We are a start-up that equips city fire brigades. Crews need to see heat and people from above before they go in, so we want a fire and rescue multirotor drone with a stabilised camera.

1. Volume: 60 a year. The first ten must be with brigades within four months of the go-ahead.
2. It hovers for 30 minutes on one charge, camera running.
3. It runs on 22.2 V six-cell lithium packs, since our chargers are built for them.
4. Take-off mass: 6.5 kg.
5. Ready to fly, with its blades at any angle, it stands on a 1.2 m square vehicle tray under a shelf 450 mm up.
6. If one motor stops, it can still land under control.
7. It carries a camera unit of up to 0.5 kg. Two modules are already chosen, together under 0.1 kg: a thermal core 21 mm square and an optical camera 22 mm square, each with two M2 threads 14 mm apart in its back.
8. From a level aircraft the camera looks from 25° above the horizon to straight down, and 140° to each side. Looking ahead, it keeps the horizon level while the aircraft leans 35° sideways.
9. A hard landing at 1.5 m/s damages neither structure nor battery.
10. One person changes the battery without tools and cannot put it in the wrong way round. Its charge can be read before it is fitted.
11. The motors stay blocked while people handle the aircraft.
12. It flies in steady rain and in air up to 40 °C, and can be seen from below at night.
13. Parts and assembly cost at most €9,000 each, cameras included.
14. The maker is a small machine shop that also prints plastic parts. It cannot laminate carbon fibre, and there is no money for moulds.

The designer's answer:

**What flight and landing ask for**

The parts add up to an estimated 7.5 kg, 1 kg over the target. I size everything for that weight, 74 N.

Hover power is estimated at 930 W, so half an hour takes 465 Wh. In a hard landing, with leg and rubber sole giving about 55 N/mm at each foot, the force is 1.5 × √(4 × 55,000 × 7.5) = 1,930 N. With the weight that makes 2,000 N, or 500 N a foot. The same deceleration, 27 g, loads the battery with about 700 N.

**Four arms, eight rotors**

Four single rotors are cheapest, but one dead motor brings the aircraft down. A flat six fits the tray with propellers of about 396 mm. Its discs would total 0.74 m² against 0.66 m² for four of 457 mm, so it would hover on less power. But with the usual alternating rotors it loses full control of its heading when one motor stops, and it needs two more arms with their clamps and mounts.

I choose four arms with a rotor above and below each tip. The motor axes lie 425 mm from the centre and the propellers are 18 inch. The swept square is 2 × (300.5 + 228.5) = 1,058 mm, so the arms need no folding joint.

If one rotor stops, its partner must lift 74/4 = 18.5 N. It can give 30 N at its peak torque of 0.7 N m. The 18.5 N take about 0.43 N m against 0.4 N m rated, so the pilot should land at once.

**Motors and pack**

A coaxial pair lifts 50 N, not 60, because the lower rotor works in the upper one's wash. In hover each rotor must therefore make about 11 N, which takes 0.7 × 11/30 = 0.26 N m, within the rating. All four pairs lift 200 N for seconds, 2.7 times the weight.

The propeller bolts straight to the motor's bell, with no gearing. Stators, magnet rings and 684 ball bearings are bought. Bases and bells are turned, then drilled and milled. A spacer between the inner rings keeps the retaining clip's load off the balls.

The pack holds 22.2 × 27 = 599 Wh, so half an hour uses 78%. Hover draws 930/22.2 = 42 A; the plug is rated for 120 A lasting.

**Arms that stay straight and upright**

Carbon tube would be lighter, but the shop cannot laminate it and bought-in laminate works against the cost aim. The tubes are 7075 aluminium, 22 mm outside with a 1 mm wall. At the cross pin's holes 50 N makes 50 × 259 = 13 N m, about 55 MPa on the net section. The hard landing is worse: 27 g on about 0.5 kg at the tip makes 132 × 0.259 = 34 N m, or about 150 MPa before the holes concentrate it.

Two split clamps, 50 mm apart, hold each tube between two 2 mm plates of laser-cut 7075. Friction alone might let an arm twist, so a 3 mm cross pin passes through clamp and tube, inside an acetal sleeve that keeps it off the leads. At the tip, a dowel sets the motor mount upright.

Each mount is two milled 6061 halves that grip the tube and hold a motor and a speed controller each. The controllers' heat goes into the metal. A clear lens under the nose covers the lamp's LEDs.

**Legs that reach past the clamps**

The foot stands 122 mm outside the leg's head, so 500 N makes 61 N m. Two screws at the outer clamp alone would take that on a short base. A milled bracket picks up all four clamp screws over 50 mm instead, and the inner pair shares 61/0.05 = 1.2 kN.

The legs are milled from 8 mm 7075 plate. Plain bending near the knee is about 220 MPa. The corner there and the lightening slots raise the peak to an estimated 325 MPa, against a yield near 500.

**A battery that goes in one way**

A strapped pack is lighter, but its plug must be joined by hand and nothing stops it going in backwards. Here the pack has its own case, which slides into a cradle from the tail. A rebate along one lower edge meets a ledge, so it enters only nose first.

A tapered collar finds the socket, which floats 0.6 mm, so the contacts do not locate the battery. A sprung latch holds it, with 18 mm of finger room above its tab. Four lamps and a button on the case show the charge.

The cradle hangs from four M3 screws at y = ±42 mm. The cells' centre lies at y = −37 mm, so in the landing the rear two take 700 × 79/84/2 = 330 N each. Aluminium sleeves take the screws' clamp load, because nylon would creep under it.

**Keeping the picture still**

Three direct-drive gimbal motors turn pan, roll and tilt. The camera sits 15 mm ahead of the pan axis and 18 mm beside the roll axis to balance the motors' mass. If the balance is within 1 mm, 0.5 kg asks for 0.005 N m of each motor's 0.1 N m.

The unit stands on four silicone dampers of 0.7 N/mm. That gives √(2,800/0.5)/2π = 12 Hz, well below the rotors' 50 Hz in hover. The dampers stand on the lower plate, and the gimbal's 76 × 56 mm top cannot fall through the 52 mm hole if one tears.

**A hull without moulds**

At 60 a year a mould's cost would fall on few aircraft, and it would not be ready for the first ten. Hull, cradle, battery case and camera shell are sintered in PA12 and painted. The hull's skin is 1.5 mm, with bosses and columns printed in.

A 3 mm lip stands inside the seam, and vent membranes lie behind the two grilles. The vents and the spoked bells are there for heat. The arm ports leave 6 mm on each side of the tube, which would let rain in. A 3 mm collar of sponge rubber closes each one round tube and clamp. It is split at the tube's axis, with one half glued to the canopy and the other to the lower hull, so the canopy still lifts off. The lower half reaches 11 mm above the hull's seam and keeps its backing film there, so that it does not stick to the canopy.

**Leads and electronics**

An 8 AWG pair runs from the battery socket to a power board with eight outputs. Each tube carries two 16 AWG pairs, two signal leads and the lamp's pair, with a rubber grommet at each end. The flight controller sits on foam pads on the top plate. Satellite receiver and compass stand on a deck 30 mm above that plate, away from the heavy currents. The video antenna hangs on the right, 60 mm behind the centre; under the nose it would stand in the camera's view to the side. The battery beside it may shade its signal, so the range to the left is to be tested. Gimbal leads pass through the motors' hollow shafts. A button on the tail blocks all motor outputs until it is held. After each landing the flight controller blocks them again by itself.

**Assembly and service**

Motors go onto their mount halves, and these close on the tubes. Power board and gimbal plate go onto the lower plate, then brackets, lower clamps, arms, upper clamps and top plate. After the deck come hull, cradle, camera and legs. The battery follows, and propellers go on last. With the battery out, four screws from below release the canopy, and each antenna lead has a loop so it can be unplugged.

**Check against the brief**

1. 60 a year, first ten in four months: no moulds are needed; the date is not shown and needs a schedule with the suppliers' delivery times.
2. 30 minutes: to be tested; the estimate uses 78% of the pack.
3. 22.2 V: met, six cells of 3.7 V.
4. 6.5 kg: missed, at about 7.5 kg. Metal tubes, plates and legs are part of the price of doing without carbon laminate. Carbon tubes and plates must be bought in, at a price to be worked out: at 1.6 g/cm³ against 2.8 they take about 0.25 kg off 0.6 kg of metal. The pack must then shrink by a tenth, which saves as much again; would the buyer accept the 7 kg or so that remain?
5. Tray and shelf: met, 1,058 mm square on 1,200 mm and 384 mm high under 450 mm.
6. One motor stopped: to be tested. The thrust is there, but slightly above the lasting torque; how long the motor bears 0.43 N m in 40 °C air must be worked out first.
7. Camera unit: the modules fit and weigh 75 g; the unit is estimated at 0.4 to 0.5 kg, to be weighed.
8. View: missed. The travel suffices, with +30° to −90° tilt, ±160° pan and ±40° roll, but the cradle starts to hide the level view beyond about 115° to the left and near 140° to the right. Looking sideways, the front legs stand in the picture, and so do the turning blades when it also looks up. The camera must hang low enough to see under the cradle. That costs ground clearance and makes the pan arm longer and softer; both are to be worked out. Can crews accept legs and blades in the sideways view?
9. Hard landing: to be tested on the whole aircraft, with the carbon tubes and plates in place. The leg's knee and the tube's pin holes are the most stressed places I know of; the nylon cradle's stress under the battery's 700 N is still to be worked out. The gimbal's dampers will bottom: stopping the unit takes 1.5/√(2,800/0.5) = 0.02 m, and they are only 17 mm high. Soft stops must be added to catch it.
10. Battery: met; no tools, one way in, lamps on the case.
11. Blocked motors: met before take-off by the safety button. After landing it would depend on the pilot's stop switch until the battery is out, so the flight controller is set to block the outputs again by itself, until the button is held anew. This is to be tested, and tests must also show that it never does so in the air.
12. Rain, 40 °C and night: not yet met for rain, as seals are lacking in two places; all three are to be tested once they are in. Open arm ports would be a weak spot in rain, so the collars close them. They also hold warm air in, so the hull's heat must be tested with them in place. The camera shell still has an open 0.5 mm gap round each lens, and the battery cap's holes for lamps and button are open too; both need seals.
13. €9,000: not costed; parts prices and shop hours must be added up before release. Printed hulls, aluminium in place of bought-in laminate, and only four arms serve it, but the carbon under 4 will take back part of that.
14. Shop limits: met for moulds, as there are none, and for carbon; all carbon is bought in, the propellers now and the tubes and plates under 4. Whether the shop's printer sinters PA12 and takes the 355 mm hull is to be settled with the shop.

**A heavy frame and a camera that hangs too high**

The model that follows has neither the carbon and the smaller pack under 4 nor the lower camera under 8 yet, nor the gimbal's stops under 9 and the seals under 12. All these changes hold up its release; the buyer is asked only about what they leave.

design.py (build123d, millimetres) builds the pieces and their assembly, and ends with product, the parts list, where each made piece names the folder of its shop programs. Its other words: bodies: what moves as one, the first standing still; joins: how the copies of a body hold; joints: a tree, each at 0 in the pose drawn; after: joints that move first; holds_by: the pair that keeps a setting, or hand, or load; flexible: thin and springy; stops: copies that meet at the end of a range; cables: drawn only; order: each copy with the way it comes from, and how far; show: about six seconds of the product at work; comes_out: pulls right out; limbs: a latch, tab or flap that bends as part of its piece; yearly: how many are made in a year; spec: the ratings, loads, sizes and flows of such a product; drives: what moves each axis; tools: tool points with their payload; balances: it walks, flies, swims or balances. Part 1 of 4:

FILE: design.py
"""Fire and rescue multirotor: four arms, eight rotors in coaxial pairs, a camera gimbal under the nose (+y)."""

import functools
import math
from bisect import bisect
from itertools import accumulate

from build123d import *


# ---------------------------------------------------------------- layout
ARM_REACH, ARM_Z = 425, 256
ARM_ANGLES = (45, 135, 225, 315)  # front right, front left, rear left, rear right; blue and red in turn
BLADE_ANGLES = (154, 152, 143, 178, 80, 77, 170, 5)  # upper and lower rotor of each arm, at rest
M4, M3, M3_CLEAR, M25_CLEAR, M2_CLEAR, TAPPING_PILOT = 4, 3, 3.4, 2.9, 2.4, 1.7
DOWEL_D, DOWEL_SEAT = 3, 2.98  # ISO 2338 m6, and the reamed hole that it is pressed into
EDGE = 0.3  # lead-in chamfers
PRINT_PLAY = 0.3  # a side, where a bought part lies in a printed one

# ---------------------------------------------------------------- arms and their roots
TUBE_D, TUBE_WALL, TUBE_FROM, TUBE_TO = 22, 1, 72, 373
CLAMP_W, CLAMP_H, CLAMP_GAP, CLAMP_BOLTS = 38, 15, 0.5, 15  # the gap lets each pair squeeze the tube
INNER_R, INNER_T = 78, 8
ROOT_R, ROOT_T = 128, 12
TONGUE_W, TONGUE_TO, TONGUE_LOW = 16, 182, 8.5
PIN_R, PIN_HOLE, PIN_SINK = 166, 3.1, 6.8
SLEEVE_D, SLEEVE_BORE, SLEEVE_L, SLEEVE_FIT = 5, 3.2, 24.6, 0.1  # keeps the leads off the cross pin; its ends locate the tube in the tongues
FRAME_DOWEL_L, FRAME_DOWEL_HOLE = 10, 3.2  # through leg bracket and lower plate into each lower clamp
TIP_DOWEL_R, TIP_DOWEL_L = 360, 6  # sets each motor pair upright on its tube
KNOB_D, KNOB_H, KNOB_NECK_D, KNOB_NECK_H = 12, 11, 8, 5
GROMMET_BORE, GROMMET_DEPTH, GROMMET_LIP = 17, 4, 1
BUSH_WALL, BUSH_GRIP = 0.6, 0.2  # rubber bushes where leads pass through metal

# ---------------------------------------------------------------- centre frame
PLATE_T = 2
LOWER_Z, TOP_Z = ARM_Z - CLAMP_H - PLATE_T, ARM_Z + CLAMP_H  # undersides of the two plates
EAR_R, EAR_HALF, EAR_SIDE_R, EAR_END_R = 137, 19.5, 100, 112
LOWER_TAIL, LOWER_NOSE, TOP_END = [(56, -150)], [(65, 138), (32, 168)], (30, 112)
SPACER_D, SPACER_H, SPACER_THREAD = 6, 2 * CLAMP_H, 10
DECK_Z, DECK_SIZE = TOP_Z + PLATE_T + SPACER_H, (52, 140)
SIDE_WINDOW, END_WINDOW, LEAD_WINDOW = (72, 0, 16, 44), (0, 62, 28, 14), (49, 4, 22, 48)  # x, y, width, length
SIGNAL_WINDOW_R, SIGNAL_WINDOW_D, WINDOW_R = 57, 22, 5
LOWER_WINDOWS = [(0, 37, 56, 24), (0, -37, 56, 24), (0, -130, 44, 26), (41, -108, 26, 44), (44, 96, 24, 22)]  # they save mass; each is mirrored in x
TOP_WINDOWS = [(0, 0, 40, 40), (0, -91, 60, 22), (44, 0, 26, 44), (42, 87, 18, 22)]
EAR_WINDOW_R, EAR_WINDOW_D = 103, 22


def corners(x, y):
    return [(x, y), (-x, y), (-x, -y), (x, -y)]


def polar(radius, angle, across=0):
    """The point at that radius along a line at that angle, and so far to the left of it."""
    c, s = math.cos(math.radians(angle)), math.sin(math.radians(angle))
    return radius * c - across * s, radius * s + across * c


def ring_of(radius, count, start=0):
    return [polar(radius, start + 360 * k / count) for k in range(count)]


FRAME_SPACERS, DECK_SPACERS = corners(76, 42), corners(20, 64)
INNER_BOLTS = [polar(INNER_R, a, s * CLAMP_BOLTS) for a in ARM_ANGLES for s in (-1, 1)]
ROOT_BOLTS = [polar(ROOT_R, a, s * CLAMP_BOLTS) for a in ARM_ANGLES for s in (-1, 1)]
FRAME_DOWELS = [polar(r, a) for a in ARM_ANGLES for r in (INNER_R, ROOT_R)]

# ---------------------------------------------------------------- motor mounts, about the motor's axis
MOUNT_H, MOUNT_FLOOR, MOUNT_ROUND = 9, 2, 3
MOUNT_FROM, MOUNT_NECK, MOUNT_NECK_HALF, MOUNT_HALF = -80, -42, 18, 24
LAMP_X, NOSE_R = 41, 17
BACK_H, BACK_HALF, BACK_ROUND, BACK_CORNER = 14, 11.3, 5, 6
LUG_H, LUG_TO, LUG_CORNER = 8, -49, 3.5
BORE_END, BORE_END_R = TUBE_TO - ARM_REACH, 4  # the bore ends in a ball mill's radius
SPLIT_RELIEF, SPLIT_TO = 0.15, -44  # the split closes before an overtightened lug yields
BAY_FROM, BAY_HALF, BAY_MOTOR_R, BAY_LAMP_HALF, BAY_LAMP_R, BAY_CORNER = -50, 15.5, 21.5, 12, 14, 3.5
DRAIN_AT, DRAIN_D = (-36, 12), 2.5
CLAMP_SCREWS = [(x, s * 14.5) for x in (-74, -56) for s in (-1, 1)]
NOSE_SCREWS, NOSE_SINK_D, NOSE_SEAT = [(26, -15.5), (26, 15.5)], 6, 7
LENS_D, LENS_FLANGE_D, LENS_FLANGE_T, LENS_H, LENS_ROUND, LENS_BORE, LENS_BORE_H = 24, 27, 1.5, 12, 6, 20, 5
LAMP_BOARD_D, LAMP_BOARD_T, LAMP_PAD_X = 26, 1, -6
ESC_SIZE, ESC_X = (27, 16, 5), -36
ESC_CAN_D, ESC_CAN_L, ESC_CAN_AT, ESC_CAN_PITCH = 6.3, 11, (-7, 0, -3.3), 22  # its two capacitors take the switching ripple

# ---------------------------------------------------------------- motors, from the mount's face
MOTOR_BOLTS = ring_of(25 / 2, 4, 45)  # the usual four M3 on a 25 mm circle
PHASE_R, PHASE_HOLE = 14.5, 10
SPIGOT_D, SPIGOT_H, SPIGOT_PLAY = 12, 1.5, 0.1
BASE_D, BASE_T, STEP_D, STEP_Z, POST_D, POST_Z, POST_BORE = 42, 4.5, 16, 6.7, 13, 16.5, 7.6
SHAFT_D, BEARING_D, BEARING_W = 4, 9, 4  # ball bearing 684
JOURNAL_D, SEAT_D = SHAFT_D - 0.01, BEARING_D - 0.008  # the shaft slides through the inner rings; the seats are N6
BEARING_Z = (-1, POST_Z - BEARING_W)
BEARING_GAP, SHAFT_CLEAR = BEARING_Z[1] - BEARING_Z[0] - BEARING_W, 4.1  # a spacer between the inner rings keeps the clip's load off the balls
STATOR_D, STATOR_H, STATOR_SLOTS, YOKE_D, COIL_FROM, COIL_TO, COIL_OVER = 46, 8, 24, 25, 13, 21, 1.7
BELL_D, RING_BORE, RING_Z, MAGNET_T, MAGNET_W, MAGNET_H, POLES = 53, 50.6, 6, 2, 4, 8, 28
BELL_Z, BELL_T, BELL_CHAMFER, RIM_H, RIM_T, GLUE_PLAY = 17, 2, 1, 2, 1.8, 0.04
HUB_D, HUB_Z, COLLAR_D = 20, 23.5, 5.4
VENTS, VENT_R, VENT_W, VENT_ARC = 6, 17.5, 8, 20
GRUB_Z, SHAFT_FLAT, SHAFT_FLAT_W, SHAFT_PRESS = 20.8, 0.3, 4, 0.02
SHIM_D, SHIM_T, CLIP_GROOVE, CLIP_D, CLIP_T = 5.6, 0.5, 3.2, 7, 0.6  # clip DIN 6799
SHAFT_FROM, SHAFT_TO = -3.2, 28

# ---------------------------------------------------------------- propellers, 18 x 6.1 inch
PROP_BOLTS = [(-6, 0), (6, 0)]  # the usual seat: a 4 mm pilot and two M3, 12 apart
PROP_HUB_D, PROP_HUB_T, CAP_T = 24, 5, 2
PROP_Z = MOUNT_H + HUB_Z + PROP_HUB_T / 2
BLADE = [(6, 18, 0, 4.2), (14, 18, 3, 4.2), (28, 22, 12, 3.8), (48, 35, 19, 3.4), (76, 45, 18, 3.2), (110, 44, 13, 2.8),
         (150, 37, 9.5, 2.2), (190, 29, 7.5, 1.7), (215, 21, 6.5, 1.3), (228.5, 10, 6, 0.8)]  # radius, chord, angle, thickness

# ---------------------------------------------------------------- legs, in the plane of their arm
LEG_T, LEG_TOP, LEG_HEAD_W, LEG_KNEE_Z = 8, 228, 18, 197
FOOT_R, FOOT_D, FOOT_WALL, FOOT_SOLE, FOOT_H, FOOT_ANGLE = 250, 5, 1, 6, 12, 114
LEG_OUTER, LEG_INNER = (184, 146), (172, 137)  # the bow of each edge passes here
LEG_SLOTS = [(0.05, 0.14, 6), (0.18, 0.27, 6), (0.31, 0.40, 5), (0.44, 0.53, 5)]  # from, to along the bow; width
LEG_BOLTS, LEG_BOLT_HOLE = [(ROOT_R, 217), (ROOT_R, 202)], 4.1
BRACKET_T, CHEEK_T, CHEEK_Z, CHEEK_PLAY, CHEEK_LEAD = 6, 4, 196, 0.2, 0.6
BRACKET_BAR, BRACKET_INSIDE, BRACKET_CORNER, BRACKET_RIB = 10, 6.5, 4, (35, 8)  # the rib's reach and the width of its tip
BRACKET_HALF = (LEG_T + CHEEK_PLAY) / 2 + CHEEK_T

# ---------------------------------------------------------------- hull: rows of y, half width, bottom, top, fullness
SEAM_Z, SKIN, PAD_Z = 245, 1.5, 221
HULL = [(-177, 74, 222, 295, 4), (-100, 84, 222, 301, 3.4), (-50, 94, 222, 304, 2.8), (0, 98, 222, 307, 2.7),
        (50, 96, 222, 308, 2.8), (100, 89, 222, 306, 3), (178, 79, 222, 301, 3.2)]
HULL_ENDS = dict(start=(31, "dome"), end=(36, "dome"))
HUMP = [(-162, 60, 313), (-90, 66, 324), (-40, 68, 328), (10, 70, 329), (152, 72, 328)]
HUMP_FROM, HUMP_WIDEST, HUMP_ENDS = 268, 282, dict(start=(27, "dome"), end=(84, "dome"))
SHOULDER = [(64, 80, 229, 292, 18), (108, 61, 229, 284, 11), (143, 49, 230, 280, 8)]  # radius, width, bottom, top, corner
SHOULDER_ROUND, PORT_W, PORT_H = 2.5, 34, 33
PORT_COLLAR_LAP, PORT_COLLAR_T = 4, 3  # sponge rubber on the hull's face closes each port round tube and tongue
VENT_AT, VENT_ALONG, VENT_FACING, VENT_LENGTH, VENT_WIDTH = (63, -26, 310), (0.03, 1, 0.07), (0.85, 0, 0.5), 180, 22
GRILLE_SUNK, GRILLE_T, GRILLE_SLOTS, GRILLE_PITCH, GRILLE_SLOT = 0.5, 2.5, 11, 10, (4, 10)
GRILLE_PLAY, VENT_LEDGE, VENT_FRAME = 0.4, 1.3, 1.5
MEMBRANE = (110, 11, 0.5)  # behind each grille
LIP_PLAY, LIP_T, LIP_H, LIP_ROOT = 0.4, 1.2, 3, 2  # the lower hull's rim stands up inside the canopy
CANOPY_SCREWS = [(-48, -140), (48, -140), (-58, 128), (58, 128)]  # from below
BOSS_D, COLUMN_D, SINK_D, SINK_Z, INSERT_D, INSERT_L = 10, 8, 6.4, 233, 4, 4
PANEL_T, PANEL_Z = 3, 222.5
SMA_D, SMA_HOLE, SMA_NUT_T, SMA_BODY = 6.35, 6.8, 1.8, 9  # SMA, 1/4-36; its 6.5 hole is drawn up for printing
MAST_AT, MAST_D, MAST_H = (0, -86, 327), 28, 57
WHIP_AT, WHIP_D, WHIP_TIP_D, WHIP_L = (-81, -60, PANEL_Z), 11, 5, 183
VIDEO_AT, VIDEO_D, VIDEO_L = (81, -60, PANEL_Z), 9, 110  # the video antenna, behind the camera's sideways view
BUTTON_AT, STATUS_AT = (-14, -177.5, 238), (14, -177.5, 238)  # on the tail
BUTTON_D, TAIL_PAD_D, TAIL_PAD_T = 6, 11, 8
SKID_X, SKID_W, SKID_FROM, SKID_TO, SKID_RAMP = 30, 4, -150, -45, 15  # two ribs under the hull hold the battery's nose down as it goes in

# ---------------------------------------------------------------- battery and cradle
PACK_HALF, PACK_FOOT_HALF, PACK_Z, PACK_KNEE, PACK_TOP, PACK_WALL, PACK_ROUND = 65, 49, 147, 173, 219, 2, 7
PACK_TAIL, PACK_SEAM, PACK_TAIL_ROUND = -162, -138, 4
PACK_FRONT, PACK_LEAD = 65, 1.5  # the cells balance the camera
CELLS, CELL_ROOM = (91, 200, 61), 3.5  # the foam above and below them gives as they swell
CELL_STRIP, CELL_STRIP_X, CELL_BLOCK, CELL_BLOCK_AT = (15, 180, 4), 36, (19, 60, 20), (-55, 190)  # the strips press lightly, so that the case's top stays under the skids
CELLS_Z, LUG_X = PACK_Z + PACK_WALL + CELL_ROOM, PACK_HALF - PACK_WALL - PRINT_PLAY
PACK_SCREWS_Y, PACK_SCREWS_Z = -132, (194, 207)
SIDE_GRIP_AT, SIDE_GRIP, SIDE_GRIP_DEPTH = (-107, 202), (30, 22), 2
FINGER_W, FINGER_DEPTH = 60, 14  # the recess under the cap that the battery is pulled by
KEY_X, KEY_Z, KEY_FROM, KEY_FLARE = 55, 166, -100, 8  # a rebate along one edge lets it in only nose first
GAUGE_AT, GAUGE_SIZE, GAUGE_T, GAUGE_HOLES = (20, -154.5, 182), (54, 28), 1.6, [(-23, -10), (23, 10)]
GAUGE_BUTTON, GAUGE_LAMPS, GAUGE_PADS = (-15, 0), [(-5 + 6 * k, 0) for k in range(4)], (22, -8)
FOAM_SIZE, FOAM_SQUEEZE = (80, 54, 6), 1.8
MAIN_PLUG_AT, MAIN_PLUG, MAIN_NOSE, MAIN_PITCH, MAIN_PIN = (-54, 195), (14, 16, 31), (11, 12, 28), 16, 8  # QS8 pair
PLUG_FLANGE, PLUG_BOLTS, PACK_LEADS = (6, 42), (-18, 18), 43
GUIDE, GUIDE_TAPER, GUIDE_WALL, GUIDE_PLAY = (20, 13, 46), 1, 1.2, 0.2  # a collar round the plug guards it and locates the battery's nose
BALANCE_AT, BALANCE, BALANCE_SUNK = (54, 195), (6, 12, 18), 1  # JST XH, seven ways
SOCKET_SEAT, SOCKET_FLANGE, SOCKET_BOLTS, SOCKET_BACK = 17, (37, 2, 14), (-14, 14), 27
SOCKET_FLOAT, SOCKET_GAP, SHOULDER_D, SHOULDER_L = 0.6, 2.5, 4, 2.2  # the socket floats on two shoulder screws
SOCKET_WAY_AT, SOCKET_WAY = (MAIN_PLUG_AT[0] + 6, PACK_FRONT + 14), (28, 40)  # the wired socket passes the lower hull here, given a quarter turn
BUFFER_AT, BUFFER, BUFFER_SUNK = (35, 190), (20, 6, 20), 3.5  # presses the battery back against its latch
CRADLE_PLAY, CRADLE_WALL, CRADLE_FROM, CRADLE_SIDE_FROM, CRADLE_RAIL_Z, CRADLE_FLANGE_T = 0.6, 2.5, -128, -62, 187, 5
CRADLE_EAR_W, CRADLE_EAR_X, CRADLE_RIB_T, CRADLE_RIB_H, CRADLE_FLARE = 20, 83, 3, 7, 9
LINER_D, LINER_FLANGE_D, LINER_FLANGE_T = 6, 12, 1.5  # metal sleeves take the clamp load of the cradle's screws
LATCH_W, LATCH_T, LATCH_ROOT, LATCH_Y, LATCH_H, LATCH_RAMP, LATCH_PLAY, LATCH_SWING = 20, 3, -24, -60, 2.6, 7, 0.7, 6
TAB_Y, TAB_L, TAB_DROP = -70, 18, 18  # the latch's tab, with room for a finger above it
FLOOR_WINDOWS = [(22, 62, 60), (TAB_Y - 20, 36, 40)]  # y, width and length
LATCH_Z, LATCH_STOP_Y, LATCH_STOP_L = PACK_Z - CRADLE_PLAY - LATCH_T / 2, -64, 35
LATCH_STOP_Z = LATCH_Z - (LATCH_T + DOWEL_D) / 2 / math.cos(math.radians(LATCH_SWING)) - (LATCH_ROOT - LATCH_STOP_Y) * math.tan(math.radians(LATCH_SWING))

# ---------------------------------------------------------------- gimbal
GIMBAL_Y, GIMBAL_PLATE, DAMPER_D, DAMPER_H, DAMPER_THREAD = 136, (76, 56), 16, 17, 3.6
DAMPERS = corners(32, 22)
GIMBAL_D, GIMBAL_H, GIMBAL_CASE_H, GIMBAL_BORE, GIMBAL_BOLTS = 40, 18, 8, 7, ring_of(10, 4, 45)
GIMBAL_PLATE_Z = LOWER_Z + PLATE_T + DAMPER_H  # it stands on the dampers, and its neck reaches down through the lower plate
NECK_D, NECK_Z, NECK_WINDOW = 30, 229, 14
PAN_Z, CAMERA_Z = NECK_Z - GIMBAL_H, 158
PAN_SHIFT, ROLL_SHIFT = 15, 18  # the camera sits so far off these axes that it balances the motors
YOKE_T, YOKE_W, YOKE_BEND, YOKE_BORE, YOKE_LEAD_HOLE, YOKE_LEAD_AT = 3, 28, 3, 9, 6, 25
STOP_R, STOP_L, STOP_EAR_W, STOP_REACH = 22, GIMBAL_H + 2 * YOKE_T, 9, 24  # a pin beside each motor ends its travel
PAN_LUG, ROLL_TAIL, TILT_STOPS, TILT_LUG = (10, 5), 19, (-37, 97), 20  # what the pins meet: at 163 degrees of pan, 45 of roll, 33 and -93 of tilt
SWAY = 5  # room round what hangs on the dampers
BALL_R, BALL_END_R, BALL_HALF, BALL_WALL, BALL_END_T = 28, 19, 31, 2, 3
ROLL_Y = 36  # from the camera's centre back to the roll motor's output face
PAN_LEGS = (ROLL_Y + GIMBAL_H - PAN_SHIFT, PAN_Z - YOKE_T - CAMERA_Z)  # from each motor's axis to the inside of the other leg
ROLL_LEGS = (BALL_HALF + GIMBAL_H - ROLL_SHIFT, ROLL_Y - YOKE_T)
IMU_SIZE, IMU_Y = (14, 3, 14), -18
CAMERA_BACK, HOOD_Y = -12, 26
THERMAL, OPTICAL = (-13, 21, 16, 17), (13, 22, 18, 19)  # x, side and depth of the body, lens diameter
CAMERA_BOLT_Z, SHELL_BOLT_Z = 7, 21

# ---------------------------------------------------------------- electronics
BOARD_AF, BOARD_T, POST_H, BOARD_HOLES = 110, 1.6, 8, corners(30.5 / 2, 30.5 / 2)  # the usual 30.5 mm pattern
BOARD_Z = LOWER_Z + PLATE_T + POST_H
BOARD_TOP = BOARD_Z + BOARD_T
XT30_R, XT30_T, XT30_SIZE, XT30_PLUG = 30, 7.5, (14, 10, 5), 10
BATTERY_PAD_HOLE, XT30_PITCH, XT30_HOLE = 4.4, 5, 1.9
BATTERY_PADS, SENSOR_SIZE = [(-45, 10), (-45, -10)], (23, 16, 6.5)
LAMP_SOCKET_R, RAIL_12V_SOCKETS, RAIL_5V_SOCKETS = 9, [(-4.5, 19, 0), (4.5, 19, 0)], [(0, -19, 0), (19, 0, 90)]
PH_PITCH, PH_H, PH_PLUG_H, PLUG_GRIP = 2, 6, 8, 0.04
PILOT_SIZE, PAD_SIZE, PILOT_PADS = (44, 84, 12), (12, 12, 3), corners(14, 32)
PILOT_Z = TOP_Z + PLATE_T + PAD_SIZE[2]
PORT_Z, PORT_SIZE, PLUG_OUT = PILOT_Z + PILOT_SIZE[2] / 2, (3.7, 6.25, 4.15), 2  # JST GH, four ways
PORTS = [*[(s * 22, y, 90 - s * 90) for s in (1, -1) for y in (36, 28, -28, -36)], (BUTTON_AT[0], -42, 270), (STATUS_AT[0], -42, 270), (22, -12, 0), (22, 0, 0), (22, 12, 0),
         (-6, -42, 270), (6, -42, 270), (-6, 42, 90), (6, 42, 90)]  # x, y and the way each faces
UNITS = {"control radio": (-100, 57, 30, 12), "gimbal controller": (88, 44, 26, 10), "video radio": (92, 50, 30, 12),
         "satellite receiver": (-25, 44, 44, 10), "compass": (40, 36, 24, 7)}  # y, width, length, height
UNIT_BOLT, UNIT_THREAD = 13, 5
VIDEO_PORT_X, HARNESS_W, COAX_D, COAX_OUT = -10, 17, 3.5, 5


def unit_bolts(*names):
    return [(s * UNIT_BOLT, UNITS[name][0]) for name in names for s in (-1, 1)]


LOWER_HOLES = [*INNER_BOLTS, *ROOT_BOLTS, *FRAME_SPACERS, *BOARD_HOLES, *CANOPY_SCREWS, *[(x, GIMBAL_Y + y) for x, y in DAMPERS], *unit_bolts("control radio", "gimbal controller")]
TOP_HOLES = [*INNER_BOLTS, *ROOT_BOLTS, *FRAME_SPACERS, *DECK_SPACERS, *unit_bolts("video radio")]
DECK_HOLES = [*DECK_SPACERS, *unit_bolts("satellite receiver", "compass")]

UP = (Align.CENTER, Align.CENTER, Align.MIN)
DOWN = (Align.CENTER, Align.CENTER, Align.MAX)
CUT = Mode.SUBTRACT


# ================================================================ lofted bodies
def section(x, y0, y1, z0, z1, n, mid, slope, side):
    """The outline across X at x: y0 to y1 wide at height mid, z0 to z1 high. n: 2 an ellipse, 3 full, 6 nearly square; (above, below) if they differ. Both halves lean in from mid by slope, the draft."""
    y, half, edges = (y0 + y1) / 2, (y1 - y0) / 2, []
    for high, power in zip((z1 - mid, z0 - mid), n if isinstance(n, tuple) else (n, n)):
        if abs(high) < 1e-6:
            edges.append(Edge.make_line((x, y1, mid), (x, y0, mid)))
            continue
        lean = min(slope * abs(high), 0.6 * half)
        turns = [k * math.pi / 400 for k in range(401)]
        rise = [abs(math.sin(t)) ** (2 / power) if 0 < k < 400 else 0 for k, t in enumerate(turns)]
        fine = [Vector(x, y + (half - lean * r) * math.copysign(abs(math.cos(t)) ** (2 / power), math.cos(t)), mid + high * r) for t, r in zip(turns, rise)]
        run = [0, *accumulate((b - a).length for a, b in zip(fine, fine[1:]))]
        spots = [(bisect(run, s := run[-1] * k / 12) - 1, s) for k in range(1, 12)]
        points = [fine[0], *(fine[i] + (fine[i + 1] - fine[i]) * ((s - run[i]) / (run[i + 1] - run[i])) for i, s in spots), fine[-1]]
        ways = [Vector(0, -lean, way * high).normalized() * (run[-1] / 12) for way in (1, -1)]
        edges.append(Edge.make_spline(points, ways, parameters=list(range(13)), scale=False))
    return Wire([edges[side < 0], Edge.make_line((x, y0, mid), (x, y1, mid))] if side else edges)


def rounded(s, depth, how):
    """Rows that close the end s over depth: a "dome", a barrel about "y" or "z" (which narrows at its tip, for draft), or "flat" with an edge of that radius."""
    x, y0, y1, z0, z1, n, mid = s
    y, out = (y0 + y1) / 2, []
    for f in (0.12, 0.2, 0.3, 0.4, 0.5, 0.6, 0.7, 0.8, 0.87, 0.93, 0.97, 0.99, 1):
        fy, fz = {"dome": (f, f), "y": (1, f), "z": (f, 1 - (1 - f) ** 4 * 1.3), "flat": (1, 1)}[how]
        edge = abs(depth) * (1 - f) * (how == "flat")
        out.append((x + depth * (1 - math.sqrt(1 - f * f)), y + (y0 - y) * fy + edge, y + (y1 - y) * fy - edge, mid + (z0 - mid) * fz + edge, mid + (z1 - mid) * fz - edge, n, mid))
    return out


def even(rows):
    """Rows at even steps, on curves that pass through the given ones and never overshoot them: a loft through uneven sections bulges."""
    flat = [(*r[:5], *(r[5] if isinstance(r[5], tuple) else (r[5], r[5])), r[6]) for r in rows]
    steps = [math.hypot(b[0] - a[0], max(abs(v - u) for u, v in zip(a[1:5], b[1:5]))) for a, b in zip(flat, flat[1:])]
    rates = [[(v - u) / h for u, v in zip(a, b)] for a, b, h in zip(flat, flat[1:], steps)]
    slopes = [rates[0], *([2 * p * q / (p + q) if p * q > 0 else 0 for p, q in zip(a, b)] for a, b in zip(rates, rates[1:])), rates[-1]]
    out, count = [], min(max(round(sum(steps) / 15), 20), 40)
    for i in range(count):
        s, k = i * sum(steps) / (count - 1), 0
        while k < len(steps) - 1 and s > steps[k]:
            s, k = s - steps[k], k + 1
        t, h = s / steps[k], steps[k]
        r = [(1 + 2 * t) * (1 - t) ** 2 * a + t * (1 - t) ** 2 * h * p + t * t * (3 - 2 * t) * b + t * t * (t - 1) * h * q for a, b, p, q in zip(flat[k], flat[k + 1], slopes[k], slopes[k + 1])]
        out.append((*r[:5], (r[5], r[6]), r[7]))
    return out


def laid(rows, wall, start, end, past):
    rows = [(*r[:5], r[5] if len(r) > 5 else 2.5, r[6] if len(r) > 6 else (r[3] + r[4]) / 2) for r in rows]
    if wall:
        slope = lambda k, i: (rows[min(k + 1, len(rows) - 1)][i] - rows[max(k - 1, 0)][i]) / (rows[min(k + 1, len(rows) - 1)][0] - rows[max(k - 1, 0)][0])
        rows = [(r[0], *(r[i] + wall * math.hypot(1, slope(k, i)) * (1 if i % 2 else -1) for i in range(1, 5)), *r[5:]) for k, r in enumerate(rows)]
    for way, how in ((1, start), (-1, end)):
        first, rest = (rows[0], rows[1:]) if way > 0 else (rows[-1], rows[-2::-1])
        first = (first[0] + way * (wall if how else -past * bool(wall)), *first[1:])
        rows = ((rounded(first, way * max(how[0] - wall, 1), how[1]) if how else [first]) + rest)[::way]
    return even(rows)


def body(rows, wall=0.0, start=None, end=None, side=0, past=1.0, draft=1.5, at=Plane.XY):
    """A smooth solid along X through rows (x, y0, y1, z0, z1, n, mid); n and mid may be left off; mid = z0 (a flat bottom) is for solid bodies with square or dome ends only.
    start, end: (depth, "dome", "y", "z" or "flat") closes that end inside the first or last x, round or with an edge radius, and the next row lies further in than depth; None cuts it square and leaves it open.
    With wall: the room inside, which runs past an open end. side: 1 or -1 gives only what lies above or below mid; a room then reaches 1 past it, so that a half shell is the one less the other. at: where X, Y and Z lie."""
    rows = [(*r[:6], r[6] - side * bool(wall)) for r in laid(rows, wall, start, end, past)]
    near = [(rows[max(k - 1, 0)], rows[min(k + 1, len(rows) - 1)]) for k in range(len(rows))]
    steep = [min(math.hypot(1, max(abs(b[1] - a[1]), abs(b[2] - a[2])) / (b[0] - a[0])), 4) for a, b in near]
    return Solid.make_loft([at * section(*r, math.tan(math.radians(draft)) * s, side) for r, s in zip(rows, steep)])


FORE = Plane((0, 0, 0), x_dir=(0, 1, 0), z_dir=(0, 0, 1))


@functools.cache
def hull_body(side, wall=0.0):
    return body([(y, -w, w, low, high, (n, 5), SEAM_Z) for y, w, low, high, n in HULL], wall, side=side, draft=0, at=FORE, **HULL_ENDS)


@functools.cache
def hump_body(wall=0.0):
    return body([(y, -w, w, HUMP_FROM, high, (3.2, 2), HUMP_WIDEST) for y, w, high in HUMP], wall, draft=0, at=FORE, **HUMP_ENDS)


@functools.cache
def shoulder_body(side, wall=0.0):
    """The fairing round one arm's root, above or below the seam; with a wall, the room inside it."""
    with BuildPart() as shoulder:
        for radius, width, low, high, corner in SHOULDER:
            with BuildSketch(Plane.YZ.offset(radius - wall)):
                with Locations((0, (low + high) / 2)):
                    RectangleRounded(width - 2.4 * wall, high - low - 2 * wall, corner - wall)
        loft()
        if not wall:
            fillet(shoulder.faces().sort_by(Axis.X)[-1].edges(), SHOULDER_ROUND)
        split(bisect_by=Plane.XY.offset(SEAM_Z - side * bool(wall)), keep=Keep.TOP if side > 0 else Keep.BOTTOM)
    return shoulder.part


def shoulders(side, wall=0.0):
    return [shoulder_body(side, wall).rotate(Axis.Z, angle) for angle in ARM_ANGLES]


def vent_plane(side):
    facing, along = Vector(VENT_FACING).normalized(), Vector(VENT_ALONG)
    along -= facing * along.dot(facing)
    flip = lambda v: Vector(side * v.X, v.Y, v.Z)
    return Plane(flip(Vector(VENT_AT)), x_dir=flip(along), z_dir=flip(facing))


def vent_body(side, play=0.0):
    """The almond-shaped air inlet in the hump's flank."""
    tip, belly = VENT_LENGTH / 2 - 4 * play, VENT_WIDTH / 2 - play
    with BuildPart() as vent:
        with BuildSketch(vent_plane(side)) as almond:
            with BuildLine():
                ThreePointArc((-tip, 0), (0, belly), (tip, 0))
                ThreePointArc((tip, 0), (0, -belly), (-tip, 0))
            make_face()
            fillet(almond.vertices(), 1.5 - play)
        extrude(amount=VENT_WIDTH * 0.8, both=True)
    return vent.part


def arm_ports():
    with BuildPart() as ports:
        with Locations((0, 0, ARM_Z)), PolarLocations(SHOULDER[-1][0], 4, ARM_ANGLES[0]):
            Box(6 * SKIN, PORT_W, PORT_H)
    return ports.part


# ================================================================ hull
def make_canopy():
    with BuildPart() as room:
        add(hull_body(1, SKIN))
        add(hump_body(SKIN))
        add(shoulders(1, SKIN))
        with Locations(*[(x, y, LOWER_Z) for x, y in CANOPY_SCREWS]):  # columns run from the lower plate up into the skin
            Cylinder(COLUMN_D / 2, MAST_AT[2] - LOWER_Z, align=UP, mode=CUT)
    with BuildPart() as canopy:
        add(hull_body(1))
        add(hump_body())
        add(shoulders(1))
        add(room.part, mode=CUT)
        add(arm_ports(), mode=CUT)
        for side in (1, -1):  # each grille lies on a ledge
            with BuildPart():
                add(vent_body(side, -VENT_FRAME))
                add(hump_body(SKIN / 2), mode=Mode.INTERSECT)
                add(hump_body(GRILLE_SUNK + GRILLE_T + SKIN), mode=CUT)
            with BuildPart(mode=CUT):
                add(vent_body(side))
                add(hump_body(GRILLE_SUNK + GRILLE_T), mode=CUT)
            add(vent_body(side, VENT_LEDGE), mode=CUT)
        with Locations(MAST_AT):  # level seat for the satellite antenna
            Cylinder(MAST_D / 2 + 1, 3 * PANEL_T, align=DOWN)
        with Locations(*[(x, y, LOWER_Z + PLATE_T) for x, y in CANOPY_SCREWS]):
            Cylinder(COLUMN_D / 2, SEAM_Z - LOWER_Z - PLATE_T, align=UP)
        with BuildPart(mode=CUT):
            with Locations(MAST_AT):
                Cylinder(SMA_HOLE / 2, 2 * PANEL_T, align=DOWN)
                with Locations((0, 0, -PANEL_T)):
                    Cylinder(MAST_D / 2 - 2, 3 * PANEL_T, align=DOWN)
            with Locations(*[(x, y, LOWER_Z + PLATE_T) for x, y in CANOPY_SCREWS]):
                Cylinder(INSERT_D / 2, INSERT_L + 1.5, align=UP)
    return canopy.part


def make_right_grille():
    with BuildPart() as grille:
        add(vent_body(1, GRILLE_PLAY))
        add(hump_body(GRILLE_SUNK), mode=Mode.INTERSECT)
        add(hump_body(GRILLE_SUNK + GRILLE_T), mode=CUT)
        with BuildSketch(vent_plane(1)):
            with GridLocations(GRILLE_PITCH, 0, GRILLE_SLOTS, 1):
                SlotOverall(GRILLE_SLOT[1], GRILLE_SLOT[0], rotation=60)
        extrude(amount=VENT_WIDTH, both=True, mode=CUT)
    return grille.part


def make_left_grille():
    with BuildPart() as grille:
        add(mirror(make_right_grille(), Plane.YZ, mode=Mode.PRIVATE))
    return grille.part


def make_port_collar():
    """The upper half of the collar that closes an arm's port; x along the tube, z = 0 on its axis."""
    with BuildPart() as collar:
        with BuildSketch(Plane.YZ.offset(SHOULDER[-1][0])):
            RectangleRounded(PORT_W + 2 * PORT_COLLAR_LAP, PORT_H + 2 * PORT_COLLAR_LAP, 5)
            Circle(TUBE_D / 2, mode=CUT)
            Rectangle(TONGUE_W, 2 * CLAMP_H, mode=CUT)
            Rectangle(2 * PORT_W, PORT_H, align=(Align.CENTER, Align.MAX), mode=CUT)
        extrude(amount=PORT_COLLAR_T)
    return collar.part


def make_membrane(side):
    with BuildPart() as membrane:
        with BuildSketch(vent_plane(side)):
            RectangleRounded(*MEMBRANE[:2], 2)
        extrude(amount=VENT_WIDTH * 0.8, both=True)
        add(hump_body(GRILLE_SUNK + GRILLE_T), mode=Mode.INTERSECT)
        add(hump_body(GRILLE_SUNK + GRILLE_T + MEMBRANE[2]), mode=CUT)
    return membrane.part


@functools.cache
def seam_plan(wall):
    """The hull's plan at the seam, so far inside its skin."""
    with BuildSketch() as plan:
        for room in (hull_body(-1, wall), *shoulders(-1, wall)):
            rim = max(room.faces(), key=lambda face: face.bounding_box().min.Z).outer_wire()
            add(Face(rim.translate((0, 0, -SEAM_Z - 1))))
    return plan.sketch


def make_lower_hull():
    with BuildPart() as room:
        add(hull_body(-1, SKIN))
        add(shoulders(-1, SKIN))
    with BuildPart() as hull:
        add(hull_body(-1))
        add(shoulders(-1))
        add(room.part, mode=CUT)
        for wall, height in ((SKIN / 2, -LIP_ROOT), (SKIN + LIP_PLAY, LIP_H)):  # the lip that keeps rain out of the seam, and its root
            with BuildSketch(Plane.XY.offset(SEAM_Z)):
                add(seam_plan(wall))
                add(seam_plan(SKIN + LIP_PLAY + LIP_T), mode=CUT)
            extrude(amount=height, dir=(0, 0, 1))
        add(arm_ports(), mode=CUT)
        with BuildSketch(Plane.XY.offset(PAD_Z)):  # bosses up to the lower plate
            with Locations(*FRAME_SPACERS, *CANOPY_SCREWS):
                Circle(BOSS_D / 2)
        extrude(amount=LOWER_Z - PAD_Z)
        with BuildSketch(Plane.XY.offset(PANEL_Z)):  # level seats for the two antennas
            with Locations(WHIP_AT[:2], VIDEO_AT[:2]):
                Circle(17 / 2)
        extrude(amount=PANEL_T + 4)
        with Locations(WHIP_AT, VIDEO_AT):
            Cylinder(SMA_HOLE / 2, 2 * PANEL_T, align=UP, mode=CUT)
            with Locations((0, 0, PANEL_T)):
                Cylinder(13 / 2, 10, align=UP, mode=CUT)
        for at, hole in ((BUTTON_AT, BUTTON_D + 0.4), (STATUS_AT, 5.4)):  # upright seats for the safety button and the status lamp
            with Locations(Location(at, (-90, 0, 0))):
                Cylinder(TAIL_PAD_D / 2, TAIL_PAD_T, align=UP)
                Cylinder(hole / 2, TAIL_PAD_T, align=UP, mode=CUT)
        with Locations(Location(STATUS_AT, (-90, 0, 0)) * Pos(0, 0, PANEL_T)):
            Cylinder(7 / 2, TAIL_PAD_T - PANEL_T, align=UP, mode=CUT)
        for x in (-SKID_X, SKID_X):
            with BuildSketch(Plane.YZ.offset(x)):
                top, low = PANEL_Z + 0.5, PACK_TOP + CRADLE_PLAY
                Polygon((SKID_FROM, top), (SKID_FROM + SKID_RAMP, low), (SKID_TO, low), (SKID_TO, top), align=None)
            extrude(amount=SKID_W / 2, both=True)
        with BuildSketch(Plane.XY.offset(PAD_Z)):
            with Locations(*FRAME_SPACERS):
                Circle(LINER_D / 2 + PRINT_PLAY)
            with Locations(*CANOPY_SCREWS):
                Circle(M3_CLEAR / 2)
        extrude(amount=LOWER_Z - PAD_Z, mode=CUT)
        with BuildSketch(Plane.XY.offset(PAD_Z)):
            with Locations(*CANOPY_SCREWS):
                Circle(SINK_D / 2)
            with PolarLocations(ROOT_R + LEG_HEAD_W / 2 + 1, 4, ARM_ANGLES[0]):  # the leg brackets pass here
                RectangleRounded(LEG_HEAD_W + 16, 2 * BRACKET_HALF + 2, 1, align=(Align.MAX, Align.CENTER))
            with Locations((0, GIMBAL_Y)):  # and the pan motor with its stop
                Circle(STOP_REACH + SWAY)
            with Locations(SOCKET_WAY_AT):  # and the battery's socket with its leads
                RectangleRounded(*SOCKET_WAY, 3)
        extrude(amount=SINK_Z - PAD_Z, mode=CUT)
    return hull.part


# ================================================================ battery
def pack_section(grow=0.0):
    """The battery's outline across the aircraft, with its chamfered lower edges."""
    with BuildSketch() as outline:
        half = [(PACK_FOOT_HALF, PACK_Z), (PACK_HALF, PACK_KNEE), (PACK_HALF, PACK_TOP)]
        Polygon(*half, *[(-x, z) for x, z in reversed(half)], align=None)
        fillet(outline.vertices().filter_by(lambda v: v.Y < PACK_TOP - 1), PACK_ROUND)
        fillet(outline.vertices().group_by(Axis.Y)[-1], PACK_WALL + 1)
        if grow:
            offset(amount=grow)
    return outline.sketch


def across(y):
    """The plane across the aircraft at y; its normal points to the tail."""
    return Plane.XZ.offset(-y)


def guide_body(play=0.0, ahead=0.0):
    """The tapered collar round the battery's plug; with play, its seat in the cradle."""
    with BuildPart() as guide:
        for y, less in ((-PACK_LEAD, 0), (GUIDE[1], GUIDE_TAPER)):
            with BuildSketch(across(PACK_FRONT + ahead + y)):
                with Locations(MAIN_PLUG_AT):
                    RectangleRounded(GUIDE[0] + 2 * (play - less), GUIDE[2] + 2 * (play - less), 4 + play - less)
        loft()
    return guide.part


def key_section(grow=0.0):
    """The rebate in the battery's right lower edge."""
    with BuildSketch() as key:
        with Locations((KEY_X - grow, KEY_Z + grow)):
            Rectangle(20, 20, align=(Align.MIN, Align.MAX))
    return key.sketch


def make_battery_case():
    plug_x, plug_z = MAIN_PLUG_AT
    with BuildPart() as room:
        with BuildSketch(across(PACK_FRONT - PACK_WALL)):
            add(pack_section(-PACK_WALL))
        extrude(amount=PACK_FRONT - PACK_SEAM)
        with BuildSketch(across(PACK_FRONT)):  # the wall follows the rebate
            add(key_section(PACK_WALL + 1))
        extrude(amount=PACK_FRONT - KEY_FROM + 2 * PACK_WALL, mode=CUT)
        with Locations(*[(s * PACK_HALF, *SIDE_GRIP_AT) for s in (-1, 1)]):  # and the side grips
            Box(2 * (SIDE_GRIP_DEPTH + SKIN), SIDE_GRIP[0] + 2 * SKIN, SIDE_GRIP[1] + 2 * SKIN, mode=CUT)
    with BuildPart() as case:
        with BuildSketch(across(PACK_FRONT)):
            add(pack_section())
        extrude(amount=PACK_FRONT - PACK_SEAM)
        chamfer(case.faces().sort_by(Axis.Y)[-1].edges(), PACK_LEAD)
        add(room.part, mode=CUT)
        for y, grow in ((PACK_FRONT, SKIN), (PACK_FRONT - KEY_FLARE, 0), (KEY_FROM - PACK_WALL, 0)):
            with BuildSketch(across(y)):
                add(key_section(grow))
        loft(ruled=True, mode=CUT)
        for s in (-1, 1):
            with BuildSketch(Plane.YZ.offset(s * PACK_HALF)):
                with Locations(SIDE_GRIP_AT):
                    RectangleRounded(*SIDE_GRIP, 4)
            extrude(amount=SIDE_GRIP_DEPTH, both=True, mode=CUT)
        add(guide_body())
        with BuildSketch(across(PACK_FRONT)):
            with Locations(MAIN_PLUG_AT):
                RectangleRounded(GUIDE[0] - 2 * (GUIDE_TAPER + GUIDE_WALL), GUIDE[2] - 2 * (GUIDE_TAPER + GUIDE_WALL), 2)
        extrude(amount=-GUIDE[1], mode=CUT)
        with BuildSketch(across(PACK_FRONT)):  # the plug's nose comes through from inside, and two screws draw its flange to the wall
            with Locations(MAIN_PLUG_AT):
                Rectangle(MAIN_NOSE[0] + 2 * PRINT_PLAY, MAIN_NOSE[2] + 2 * PRINT_PLAY)
            with Locations(*[(plug_x, plug_z + z) for z in PLUG_BOLTS]):
                Circle(M25_CLEAR / 2)
        extrude(amount=PACK_WALL, mode=CUT)
        with Locations((BALANCE_AT[0], PACK_FRONT, BALANCE_AT[1])):  # sleeve for the balance socket
            Box(BALANCE[0] + 2 * PACK_WALL, BALANCE[1], BALANCE[2] + 2 * PACK_WALL, align=(Align.CENTER, Align.MAX, Align.CENTER))
            Box(BALANCE[0] - 1.6, BALANCE[1], BALANCE[2] - 1, align=(Align.CENTER, Align.MAX, Align.CENTER), mode=CUT)
            with Locations((0, -BALANCE_SUNK, 0)):
                Box(BALANCE[0] + 2 * PRINT_PLAY, BALANCE[1], BALANCE[2] + 2 * PRINT_PLAY, align=(Align.CENTER, Align.MAX, Align.CENTER), mode=CUT)
        with Locations((0, LATCH_Y + 0.05 - (LATCH_RAMP + 2) / 2, PACK_Z)):  # the latch springs up into this blind pocket
            Box(LATCH_W + 7, LATCH_RAMP + 8, LATCH_H + PRINT_PLAY + 1, align=UP)
            Box(LATCH_W + 2.4, LATCH_RAMP + 2, LATCH_H + PRINT_PLAY, align=UP, mode=CUT)
        with BuildSketch(Plane.YZ):
            with Locations(*[(PACK_SCREWS_Y, z) for z in PACK_SCREWS_Z]):
                Circle(M3_CLEAR / 2)
        extrude(amount=PACK_HALF, both=True, mode=CUT)
    return case.part


def make_battery_cap():
    inside, (gauge_x, gauge_y, gauge_z) = PACK_TAIL + PACK_WALL, GAUGE_AT
    lug_z, foam_y = sum(PACK_SCREWS_Z) / 2, PACK_FRONT - PACK_WALL - CELLS[1] - FOAM_SIZE[2] + FOAM_SQUEEZE
    with BuildPart() as cap:
        with BuildSketch(across(PACK_SEAM)):
            add(pack_section())
        extrude(amount=PACK_SEAM - PACK_TAIL)
        fillet(cap.faces().sort_by(Axis.Y)[0].edges(), PACK_TAIL_ROUND - 1.5)
        with BuildSketch(across(PACK_SEAM)):
            add(pack_section(-PACK_WALL))
        extrude(amount=PACK_SEAM - inside, mode=CUT)
        with BuildSketch(across(inside)):  # lugs that reach into the case
            with Locations(*[(s * (LUG_X - 4), lug_z) for s in (-1, 1)]):
                Rectangle(8, 23)
        extrude(amount=inside - PACK_SCREWS_Y - 5)
        with BuildSketch(across(inside)):  # they are one with the cap's walls
            with Locations(*[(s * LUG_X, lug_z) for s in (-1, 1)]):
                Rectangle(2, 23)
        extrude(amount=inside - PACK_SEAM)
        with BuildSketch(across(inside)):  # ribs that press the foam on the cells
            with Locations((0, gauge_z - 22), (0, gauge_z + 23)):
                Rectangle(FOAM_SIZE[0], 3)
        extrude(amount=inside - foam_y)
        with Locations((0, inside, PACK_Z)):  # the finger recess
            Box(FINGER_W + 2 * PACK_WALL, foam_y - inside, FINGER_DEPTH + PACK_WALL, align=(Align.CENTER, Align.MIN, Align.MIN))
        with BuildSketch(Plane.XY.offset(PACK_Z)):
            with Locations((0, inside + 1)):
                RectangleRounded(FINGER_W, foam_y - inside - SKIN - 1, 4, align=(Align.CENTER, Align.MIN))
        extrude(amount=FINGER_DEPTH, mode=CUT)
        with BuildSketch(across(inside)):  # bosses for the charge gauge
            with Locations(*[(gauge_x + x, gauge_z + z) for x, z in GAUGE_HOLES]):
                Circle(2.8)
                Circle(TAPPING_PILOT / 2, mode=CUT)
        extrude(amount=inside - gauge_y)
        with BuildSketch(across(inside)):  # its button and four lamps
            with Locations((gauge_x + GAUGE_BUTTON[0], gauge_z)):
                Circle(2.3)
            with Locations(*[(gauge_x + x, gauge_z) for x, _ in GAUGE_LAMPS]):
                Circle(1.5 + PRINT_PLAY)
        extrude(amount=PACK_WALL, mode=CUT)
        with Locations(*[Location((s * LUG_X, PACK_SCREWS_Y, z), (0, 90 * s, 0)) for s in (-1, 1) for z in PACK_SCREWS_Z]):
            Cylinder(INSERT_D / 2, INSERT_L + 1.5, align=DOWN, mode=CUT)
    return cap.part

def make_cradle():
    low, side, (plug_x, plug_z) = PACK_Z - CRADLE_PLAY, PACK_HALF + CRADLE_PLAY + CRADLE_WALL, MAIN_PLUG_AT
    floor, front, seat = low - CRADLE_WALL, PACK_FRONT + LATCH_PLAY, PACK_FRONT + SOCKET_SEAT
    with BuildPart() as cradle:
        with BuildSketch(across(front + CRADLE_WALL)):
            add(pack_section(CRADLE_PLAY + CRADLE_WALL))
            with Locations((0, PAD_Z)):
                Rectangle(2 * side, 8, align=(Align.CENTER, Align.MAX))
                Rectangle(2 * side, 8, align=(Align.CENTER, Align.MIN), mode=CUT)
        extrude(amount=front + CRADLE_WALL - CRADLE_FROM)
        for _, y in FRAME_SPACERS[1:3]:  # four ears under the frame's spacers, each between two ribs that run down to the floor
            with Locations((0, y, PAD_Z)):
                Box(2 * CRADLE_EAR_X, CRADLE_EAR_W, CRADLE_FLANGE_T, align=DOWN)
            for s in (-1, 1):
                with BuildSketch(across(y + s * (CRADLE_EAR_W - CRADLE_RIB_T) / 2)):
                    half = [(PACK_FOOT_HALF + CRADLE_RIB_H, floor), (side + CRADLE_RIB_H, PACK_KNEE - 4), (CRADLE_EAR_X, PAD_Z - CRADLE_FLANGE_T)]
                    Polygon(*half, *[(-x, z) for x, z in reversed(half)], align=None)
                extrude(amount=CRADLE_RIB_T / 2, both=True)
        with BuildSketch(across(seat)):  # housing for the collar and the socket
            with Locations(MAIN_PLUG_AT):
                RectangleRounded(GUIDE[0] + 2 * CRADLE_WALL, GUIDE[2] + 2 * CRADLE_WALL, 6)
                SlotOverall(SOCKET_FLANGE[0], INSERT_D + 5)
        extrude(amount=seat - front)
        with Locations((BUFFER_AT[0], front, BUFFER_AT[1])):
            Box(BUFFER[0] + 2 * CRADLE_WALL, BUFFER_SUNK + PACK_WALL, BUFFER[2] + 2 * CRADLE_WALL, align=(Align.CENTER, Align.MIN, Align.CENTER))
            Box(BUFFER[0] + 1, BUFFER_SUNK, BUFFER[2] + 1, align=(Align.CENTER, Align.MIN, Align.CENTER), mode=CUT)
        with BuildSketch(across(front)):
            add(pack_section(CRADLE_PLAY))
            with Locations((0, PACK_TOP)):  # open above, but for a lip on each side
                Rectangle(2 * PACK_HALF - 12, 8, mode=Mode.ADD)
            with Locations(*[(s * 40, PACK_Z - 1) for s in (-1, 1)]):  # runners that the case slides on
                Rectangle(4, 2, mode=CUT)
        extrude(amount=front - CRADLE_FROM, mode=CUT)
        with BuildSketch(Plane.YZ):  # low rails at the tail, a window in each side
            Polygon((CRADLE_FROM, PACK_KNEE + 4), (CRADLE_FROM + 10, CRADLE_RAIL_Z), (CRADLE_SIDE_FROM - 8, CRADLE_RAIL_Z), (CRADLE_SIDE_FROM, CRADLE_RAIL_Z + 8),
                    (CRADLE_SIDE_FROM, PAD_Z), (CRADLE_FROM, PAD_Z), align=None)
            with Locations((0, CRADLE_RAIL_Z + 11)):
                RectangleRounded(58, 24, 6)
        extrude(amount=side, both=True, mode=CUT)
        for y, grow in ((CRADLE_FROM, CRADLE_PLAY + PACK_LEAD), (CRADLE_FROM + CRADLE_FLARE, -PRINT_PLAY)):  # the mouth is flared
            with BuildSketch(across(y)):
                add(pack_section(grow))
        loft(mode=CUT)
        for y, grow in ((CRADLE_SIDE_FROM, 2 * CRADLE_PLAY), (CRADLE_SIDE_FROM + CRADLE_FLARE, PRINT_PLAY)):  # and so are the high sides and their lips
            with BuildSketch(across(y)):
                with Locations((0, PACK_TOP + grow)):
                    RectangleRounded(2 * (PACK_HALF + grow), PACK_TOP - CRADLE_RAIL_Z, PACK_WALL + 1 + grow, align=(Align.CENTER, Align.MAX))
        loft(mode=CUT)
        with BuildSketch(across(front)):  # the ledge that runs in the battery's rebate
            add(key_section(-CRADLE_PLAY))
            add(pack_section(CRADLE_PLAY + 1), mode=Mode.INTERSECT)
        extrude(amount=front - KEY_FROM)
        with BuildSketch(Plane.XY.offset(floor)):  # the floor's windows, and the slits that free the latch
            for y, width, length in FLOOR_WINDOWS:
                with Locations((0, y)):
                    RectangleRounded(width, length, 5)
            with Locations(*[(s * (LATCH_W / 2 + 1), LATCH_ROOT) for s in (-1, 1)]):
                Rectangle(2, LATCH_ROOT - TAB_Y, align=(Align.CENTER, Align.MAX))
        extrude(amount=CRADLE_WALL, mode=CUT)
        with Locations((0, LATCH_ROOT, low)):  # a thicker strip of floor carries the latch
            Box(2 * PACK_FOOT_HALF - 10, 14, LATCH_T + 1, align=(Align.CENTER, Align.MIN, Align.MAX))
        with BuildSketch(Plane.YZ):  # the latch: a barb with its ramp toward the tail, and a tab that a finger pulls down
            tip, ledge = TAB_Y - TAB_L, low - TAB_DROP
            Polygon((LATCH_ROOT, low - LATCH_T), (LATCH_ROOT, low), (LATCH_Y, low), (LATCH_Y, PACK_Z + LATCH_H), (LATCH_Y - 1, PACK_Z + LATCH_H), (LATCH_Y - LATCH_RAMP, low),
                    (TAB_Y - LATCH_T, low), (TAB_Y - LATCH_T, ledge), (tip, ledge), (tip, ledge - LATCH_T), (TAB_Y, ledge - LATCH_T), (TAB_Y, low - LATCH_T), align=None)
        extrude(amount=LATCH_W / 2, both=True)
        with BuildSketch(across(LATCH_STOP_Y)):  # two lugs carry the pin that stops it
            for s in (-1, 1):
                slit, end, bottom = LATCH_W / 2 + 2, LATCH_STOP_L / 2, LATCH_STOP_Z - DOWEL_D - 0.5
                Polygon(*[(s * x, z) for x, z in ((slit, floor), (slit, bottom), (end, bottom), (end, floor - 4), (PACK_FOOT_HALF - 5, floor))][::s], align=None)
        extrude(amount=DOWEL_D + 0.5, both=True)
        with Locations((0, LATCH_STOP_Y, LATCH_STOP_Z)):
            Cylinder(DOWEL_D / 2 + 0.15, LATCH_STOP_L, rotation=(0, 90, 0), mode=CUT)
        with Locations(*[(x, y, PAD_Z) for x, y in FRAME_SPACERS]):
            Cylinder(LINER_D / 2 + PRINT_PLAY, CRADLE_FLANGE_T, align=DOWN, mode=CUT)
        add(guide_body(GUIDE_PLAY, LATCH_PLAY + 0.3), mode=CUT)
        with Locations((plug_x, seat, plug_z - MAIN_PLUG[2] / 2 - SOCKET_FLOAT - 0.2)):  # the socket's window is open above, for its leads
            Box(MAIN_PLUG[0] + 2 * SOCKET_FLOAT + 0.4, SOCKET_SEAT, GUIDE[2], align=UP, mode=CUT)
        with Locations(*[Location((plug_x + x, seat, plug_z), (-90, 0, 0)) for x in SOCKET_BOLTS]):
            Cylinder(INSERT_D / 2, INSERT_L + 1.5, align=DOWN, mode=CUT)
    return cradle.part


def make_cradle_sleeve():
    with BuildPart() as sleeve:
        Cylinder(LINER_D / 2, LOWER_Z - PAD_Z + CRADLE_FLANGE_T, align=UP)
        chamfer(sleeve.edges().sort_by(Axis.Z)[-1], EDGE)
        Cylinder(LINER_FLANGE_D / 2, LINER_FLANGE_T, align=DOWN)
        Cylinder(M3_CLEAR / 2, 2 * SPACER_H, mode=CUT)
    return sleeve.part


def make_foam_pad():
    with BuildPart() as pad:
        with BuildSketch():
            RectangleRounded(*FOAM_SIZE[:2], 4)
        extrude(amount=FOAM_SIZE[2])
    return pad.part


def plate_outline(tail, nose, windows):
    """A centre plate with an ear at each arm; tail and nose are its right half's corners beyond the ears."""
    ear = [polar(r, ARM_ANGLES[0], s * EAR_HALF) for r, s in ((EAR_SIDE_R, -1), (EAR_R, -1), (EAR_R, 1), (EAR_END_R, 1))]
    right = [*tail, *[(x, -y) for x, y in reversed(ear)], *ear, *nose]
    with BuildSketch() as plate:
        Polygon(*right, *[(-x, y) for x, y in reversed(right)], align=None)
        fillet(plate.vertices(), 4)
        with GridLocations(0, 2 * END_WINDOW[1], 1, 2):
            RectangleRounded(*END_WINDOW[2:], WINDOW_R, mode=CUT)
        for x, y, width, length in windows:
            with Locations(*{(x, y), (-x, y)}):
                RectangleRounded(width, length, WINDOW_R, mode=CUT)
        with PolarLocations(EAR_WINDOW_R, 4, ARM_ANGLES[0]):
            Circle(EAR_WINDOW_D / 2, mode=CUT)
    return plate.sketch


def make_lower_plate():
    with BuildPart() as plate:
        with BuildSketch():
            add(plate_outline(LOWER_TAIL, LOWER_NOSE, [LEAD_WINDOW, *LOWER_WINDOWS]))
            with Locations((0, GIMBAL_Y)):
                Circle(STOP_REACH + 2, mode=CUT)
            with Locations(*LOWER_HOLES):
                Circle(M3_CLEAR / 2, mode=CUT)
            with Locations(*FRAME_DOWELS):
                Circle(FRAME_DOWEL_HOLE / 2, mode=CUT)
        extrude(amount=PLATE_T)
    return plate.part


def make_top_plate():
    with BuildPart() as plate:
        with BuildSketch():
            add(plate_outline([(TOP_END[0], -TOP_END[1])], [TOP_END], [SIDE_WINDOW, *TOP_WINDOWS]))
            with PolarLocations(SIGNAL_WINDOW_R, 4, ARM_ANGLES[0]):
                Circle(SIGNAL_WINDOW_D / 2, mode=CUT)
            with Locations(*TOP_HOLES):
                Circle(M3_CLEAR / 2, mode=CUT)
        extrude(amount=PLATE_T)
    return plate.part


def make_deck():
    with BuildPart() as deck:
        with BuildSketch():
            RectangleRounded(*DECK_SIZE, 6)
            with Locations((0, 12)):
                RectangleRounded(34, 20, WINDOW_R, mode=CUT)
            with Locations(*DECK_HOLES):
                Circle(M3_CLEAR / 2, mode=CUT)
        extrude(amount=PLATE_T)
    return deck.part


def turned(outline):
    """A round piece from its half section: points of (radius, z)."""
    with BuildPart() as piece:
        with BuildSketch(Plane.XZ):
            Polygon(*outline, align=None)
        revolve(axis=Axis.Z)
    return piece.part


def make_spacer():
    with BuildPart() as spacer:
        Cylinder(SPACER_D / 2, SPACER_H, align=UP)
        chamfer(spacer.edges().filter_by(GeomType.CIRCLE), EDGE)
        Cylinder(2.5 / 2, SPACER_H, align=UP, mode=CUT)
        with Locations((0, 0, SPACER_THREAD / 2), (0, 0, SPACER_H - SPACER_THREAD / 2)):
            Cylinder(M3 / 2, SPACER_THREAD, mode=CUT)
    return spacer.part


def make_board_post():
    with BuildPart() as post:
        Cylinder(SPACER_D / 2, POST_H, align=UP)
        Cylinder(M3_CLEAR / 2, POST_H, align=UP, mode=CUT)
    return post.part


def make_damping_pad():
    with BuildPart() as pad:
        with BuildSketch():
            RectangleRounded(*PAD_SIZE[:2], 2)
        extrude(amount=PAD_SIZE[2])
    return pad.part


# ================================================================ arms: x along the tube, z = 0 on its axis
def make_arm_tube():
    with BuildPart() as tube:
        with BuildSketch(Plane.YZ.offset(TUBE_FROM)):
            Circle(TUBE_D / 2)
            Circle(TUBE_D / 2 - TUBE_WALL, mode=CUT)
        extrude(amount=TUBE_TO - TUBE_FROM)
        with Locations((PIN_R, 0, 0)):
            Cylinder((SLEEVE_D - SLEEVE_FIT) / 2, 2 * TUBE_D, mode=CUT)
        with Locations((TIP_DOWEL_R, 0, 0)):
            Cylinder(PIN_HOLE / 2, TUBE_D, align=DOWN, mode=CUT)
    return tube.part


def plain_sleeve(outside, bore, length, edge):
    with BuildPart() as sleeve:
        Cylinder(outside / 2, length, align=UP)
        chamfer(sleeve.edges().filter_by(GeomType.CIRCLE), edge)
        Cylinder(bore / 2, length, align=UP, mode=CUT)
    return sleeve.part


def make_pin_sleeve():
    return plain_sleeve(SLEEVE_D, SLEEVE_BORE, SLEEVE_L, EDGE)


def make_inner_clamp():
    with BuildPart() as clamp:
        with BuildSketch(Plane.YZ) as profile:
            with Locations((0, CLAMP_GAP)):
                Rectangle(CLAMP_W, CLAMP_H - CLAMP_GAP, align=(Align.CENTER, Align.MIN))
            Circle(TUBE_D / 2, mode=CUT)
            fillet(profile.vertices(), 0.5)
        extrude(amount=INNER_T / 2, both=True)
        with GridLocations(0, 2 * CLAMP_BOLTS, 1, 2):
            Cylinder(M3_CLEAR / 2, CLAMP_H, align=UP, mode=CUT)
        Cylinder(PIN_HOLE / 2, CLAMP_H, align=UP, mode=CUT)  # for the dowel
    return clamp.part
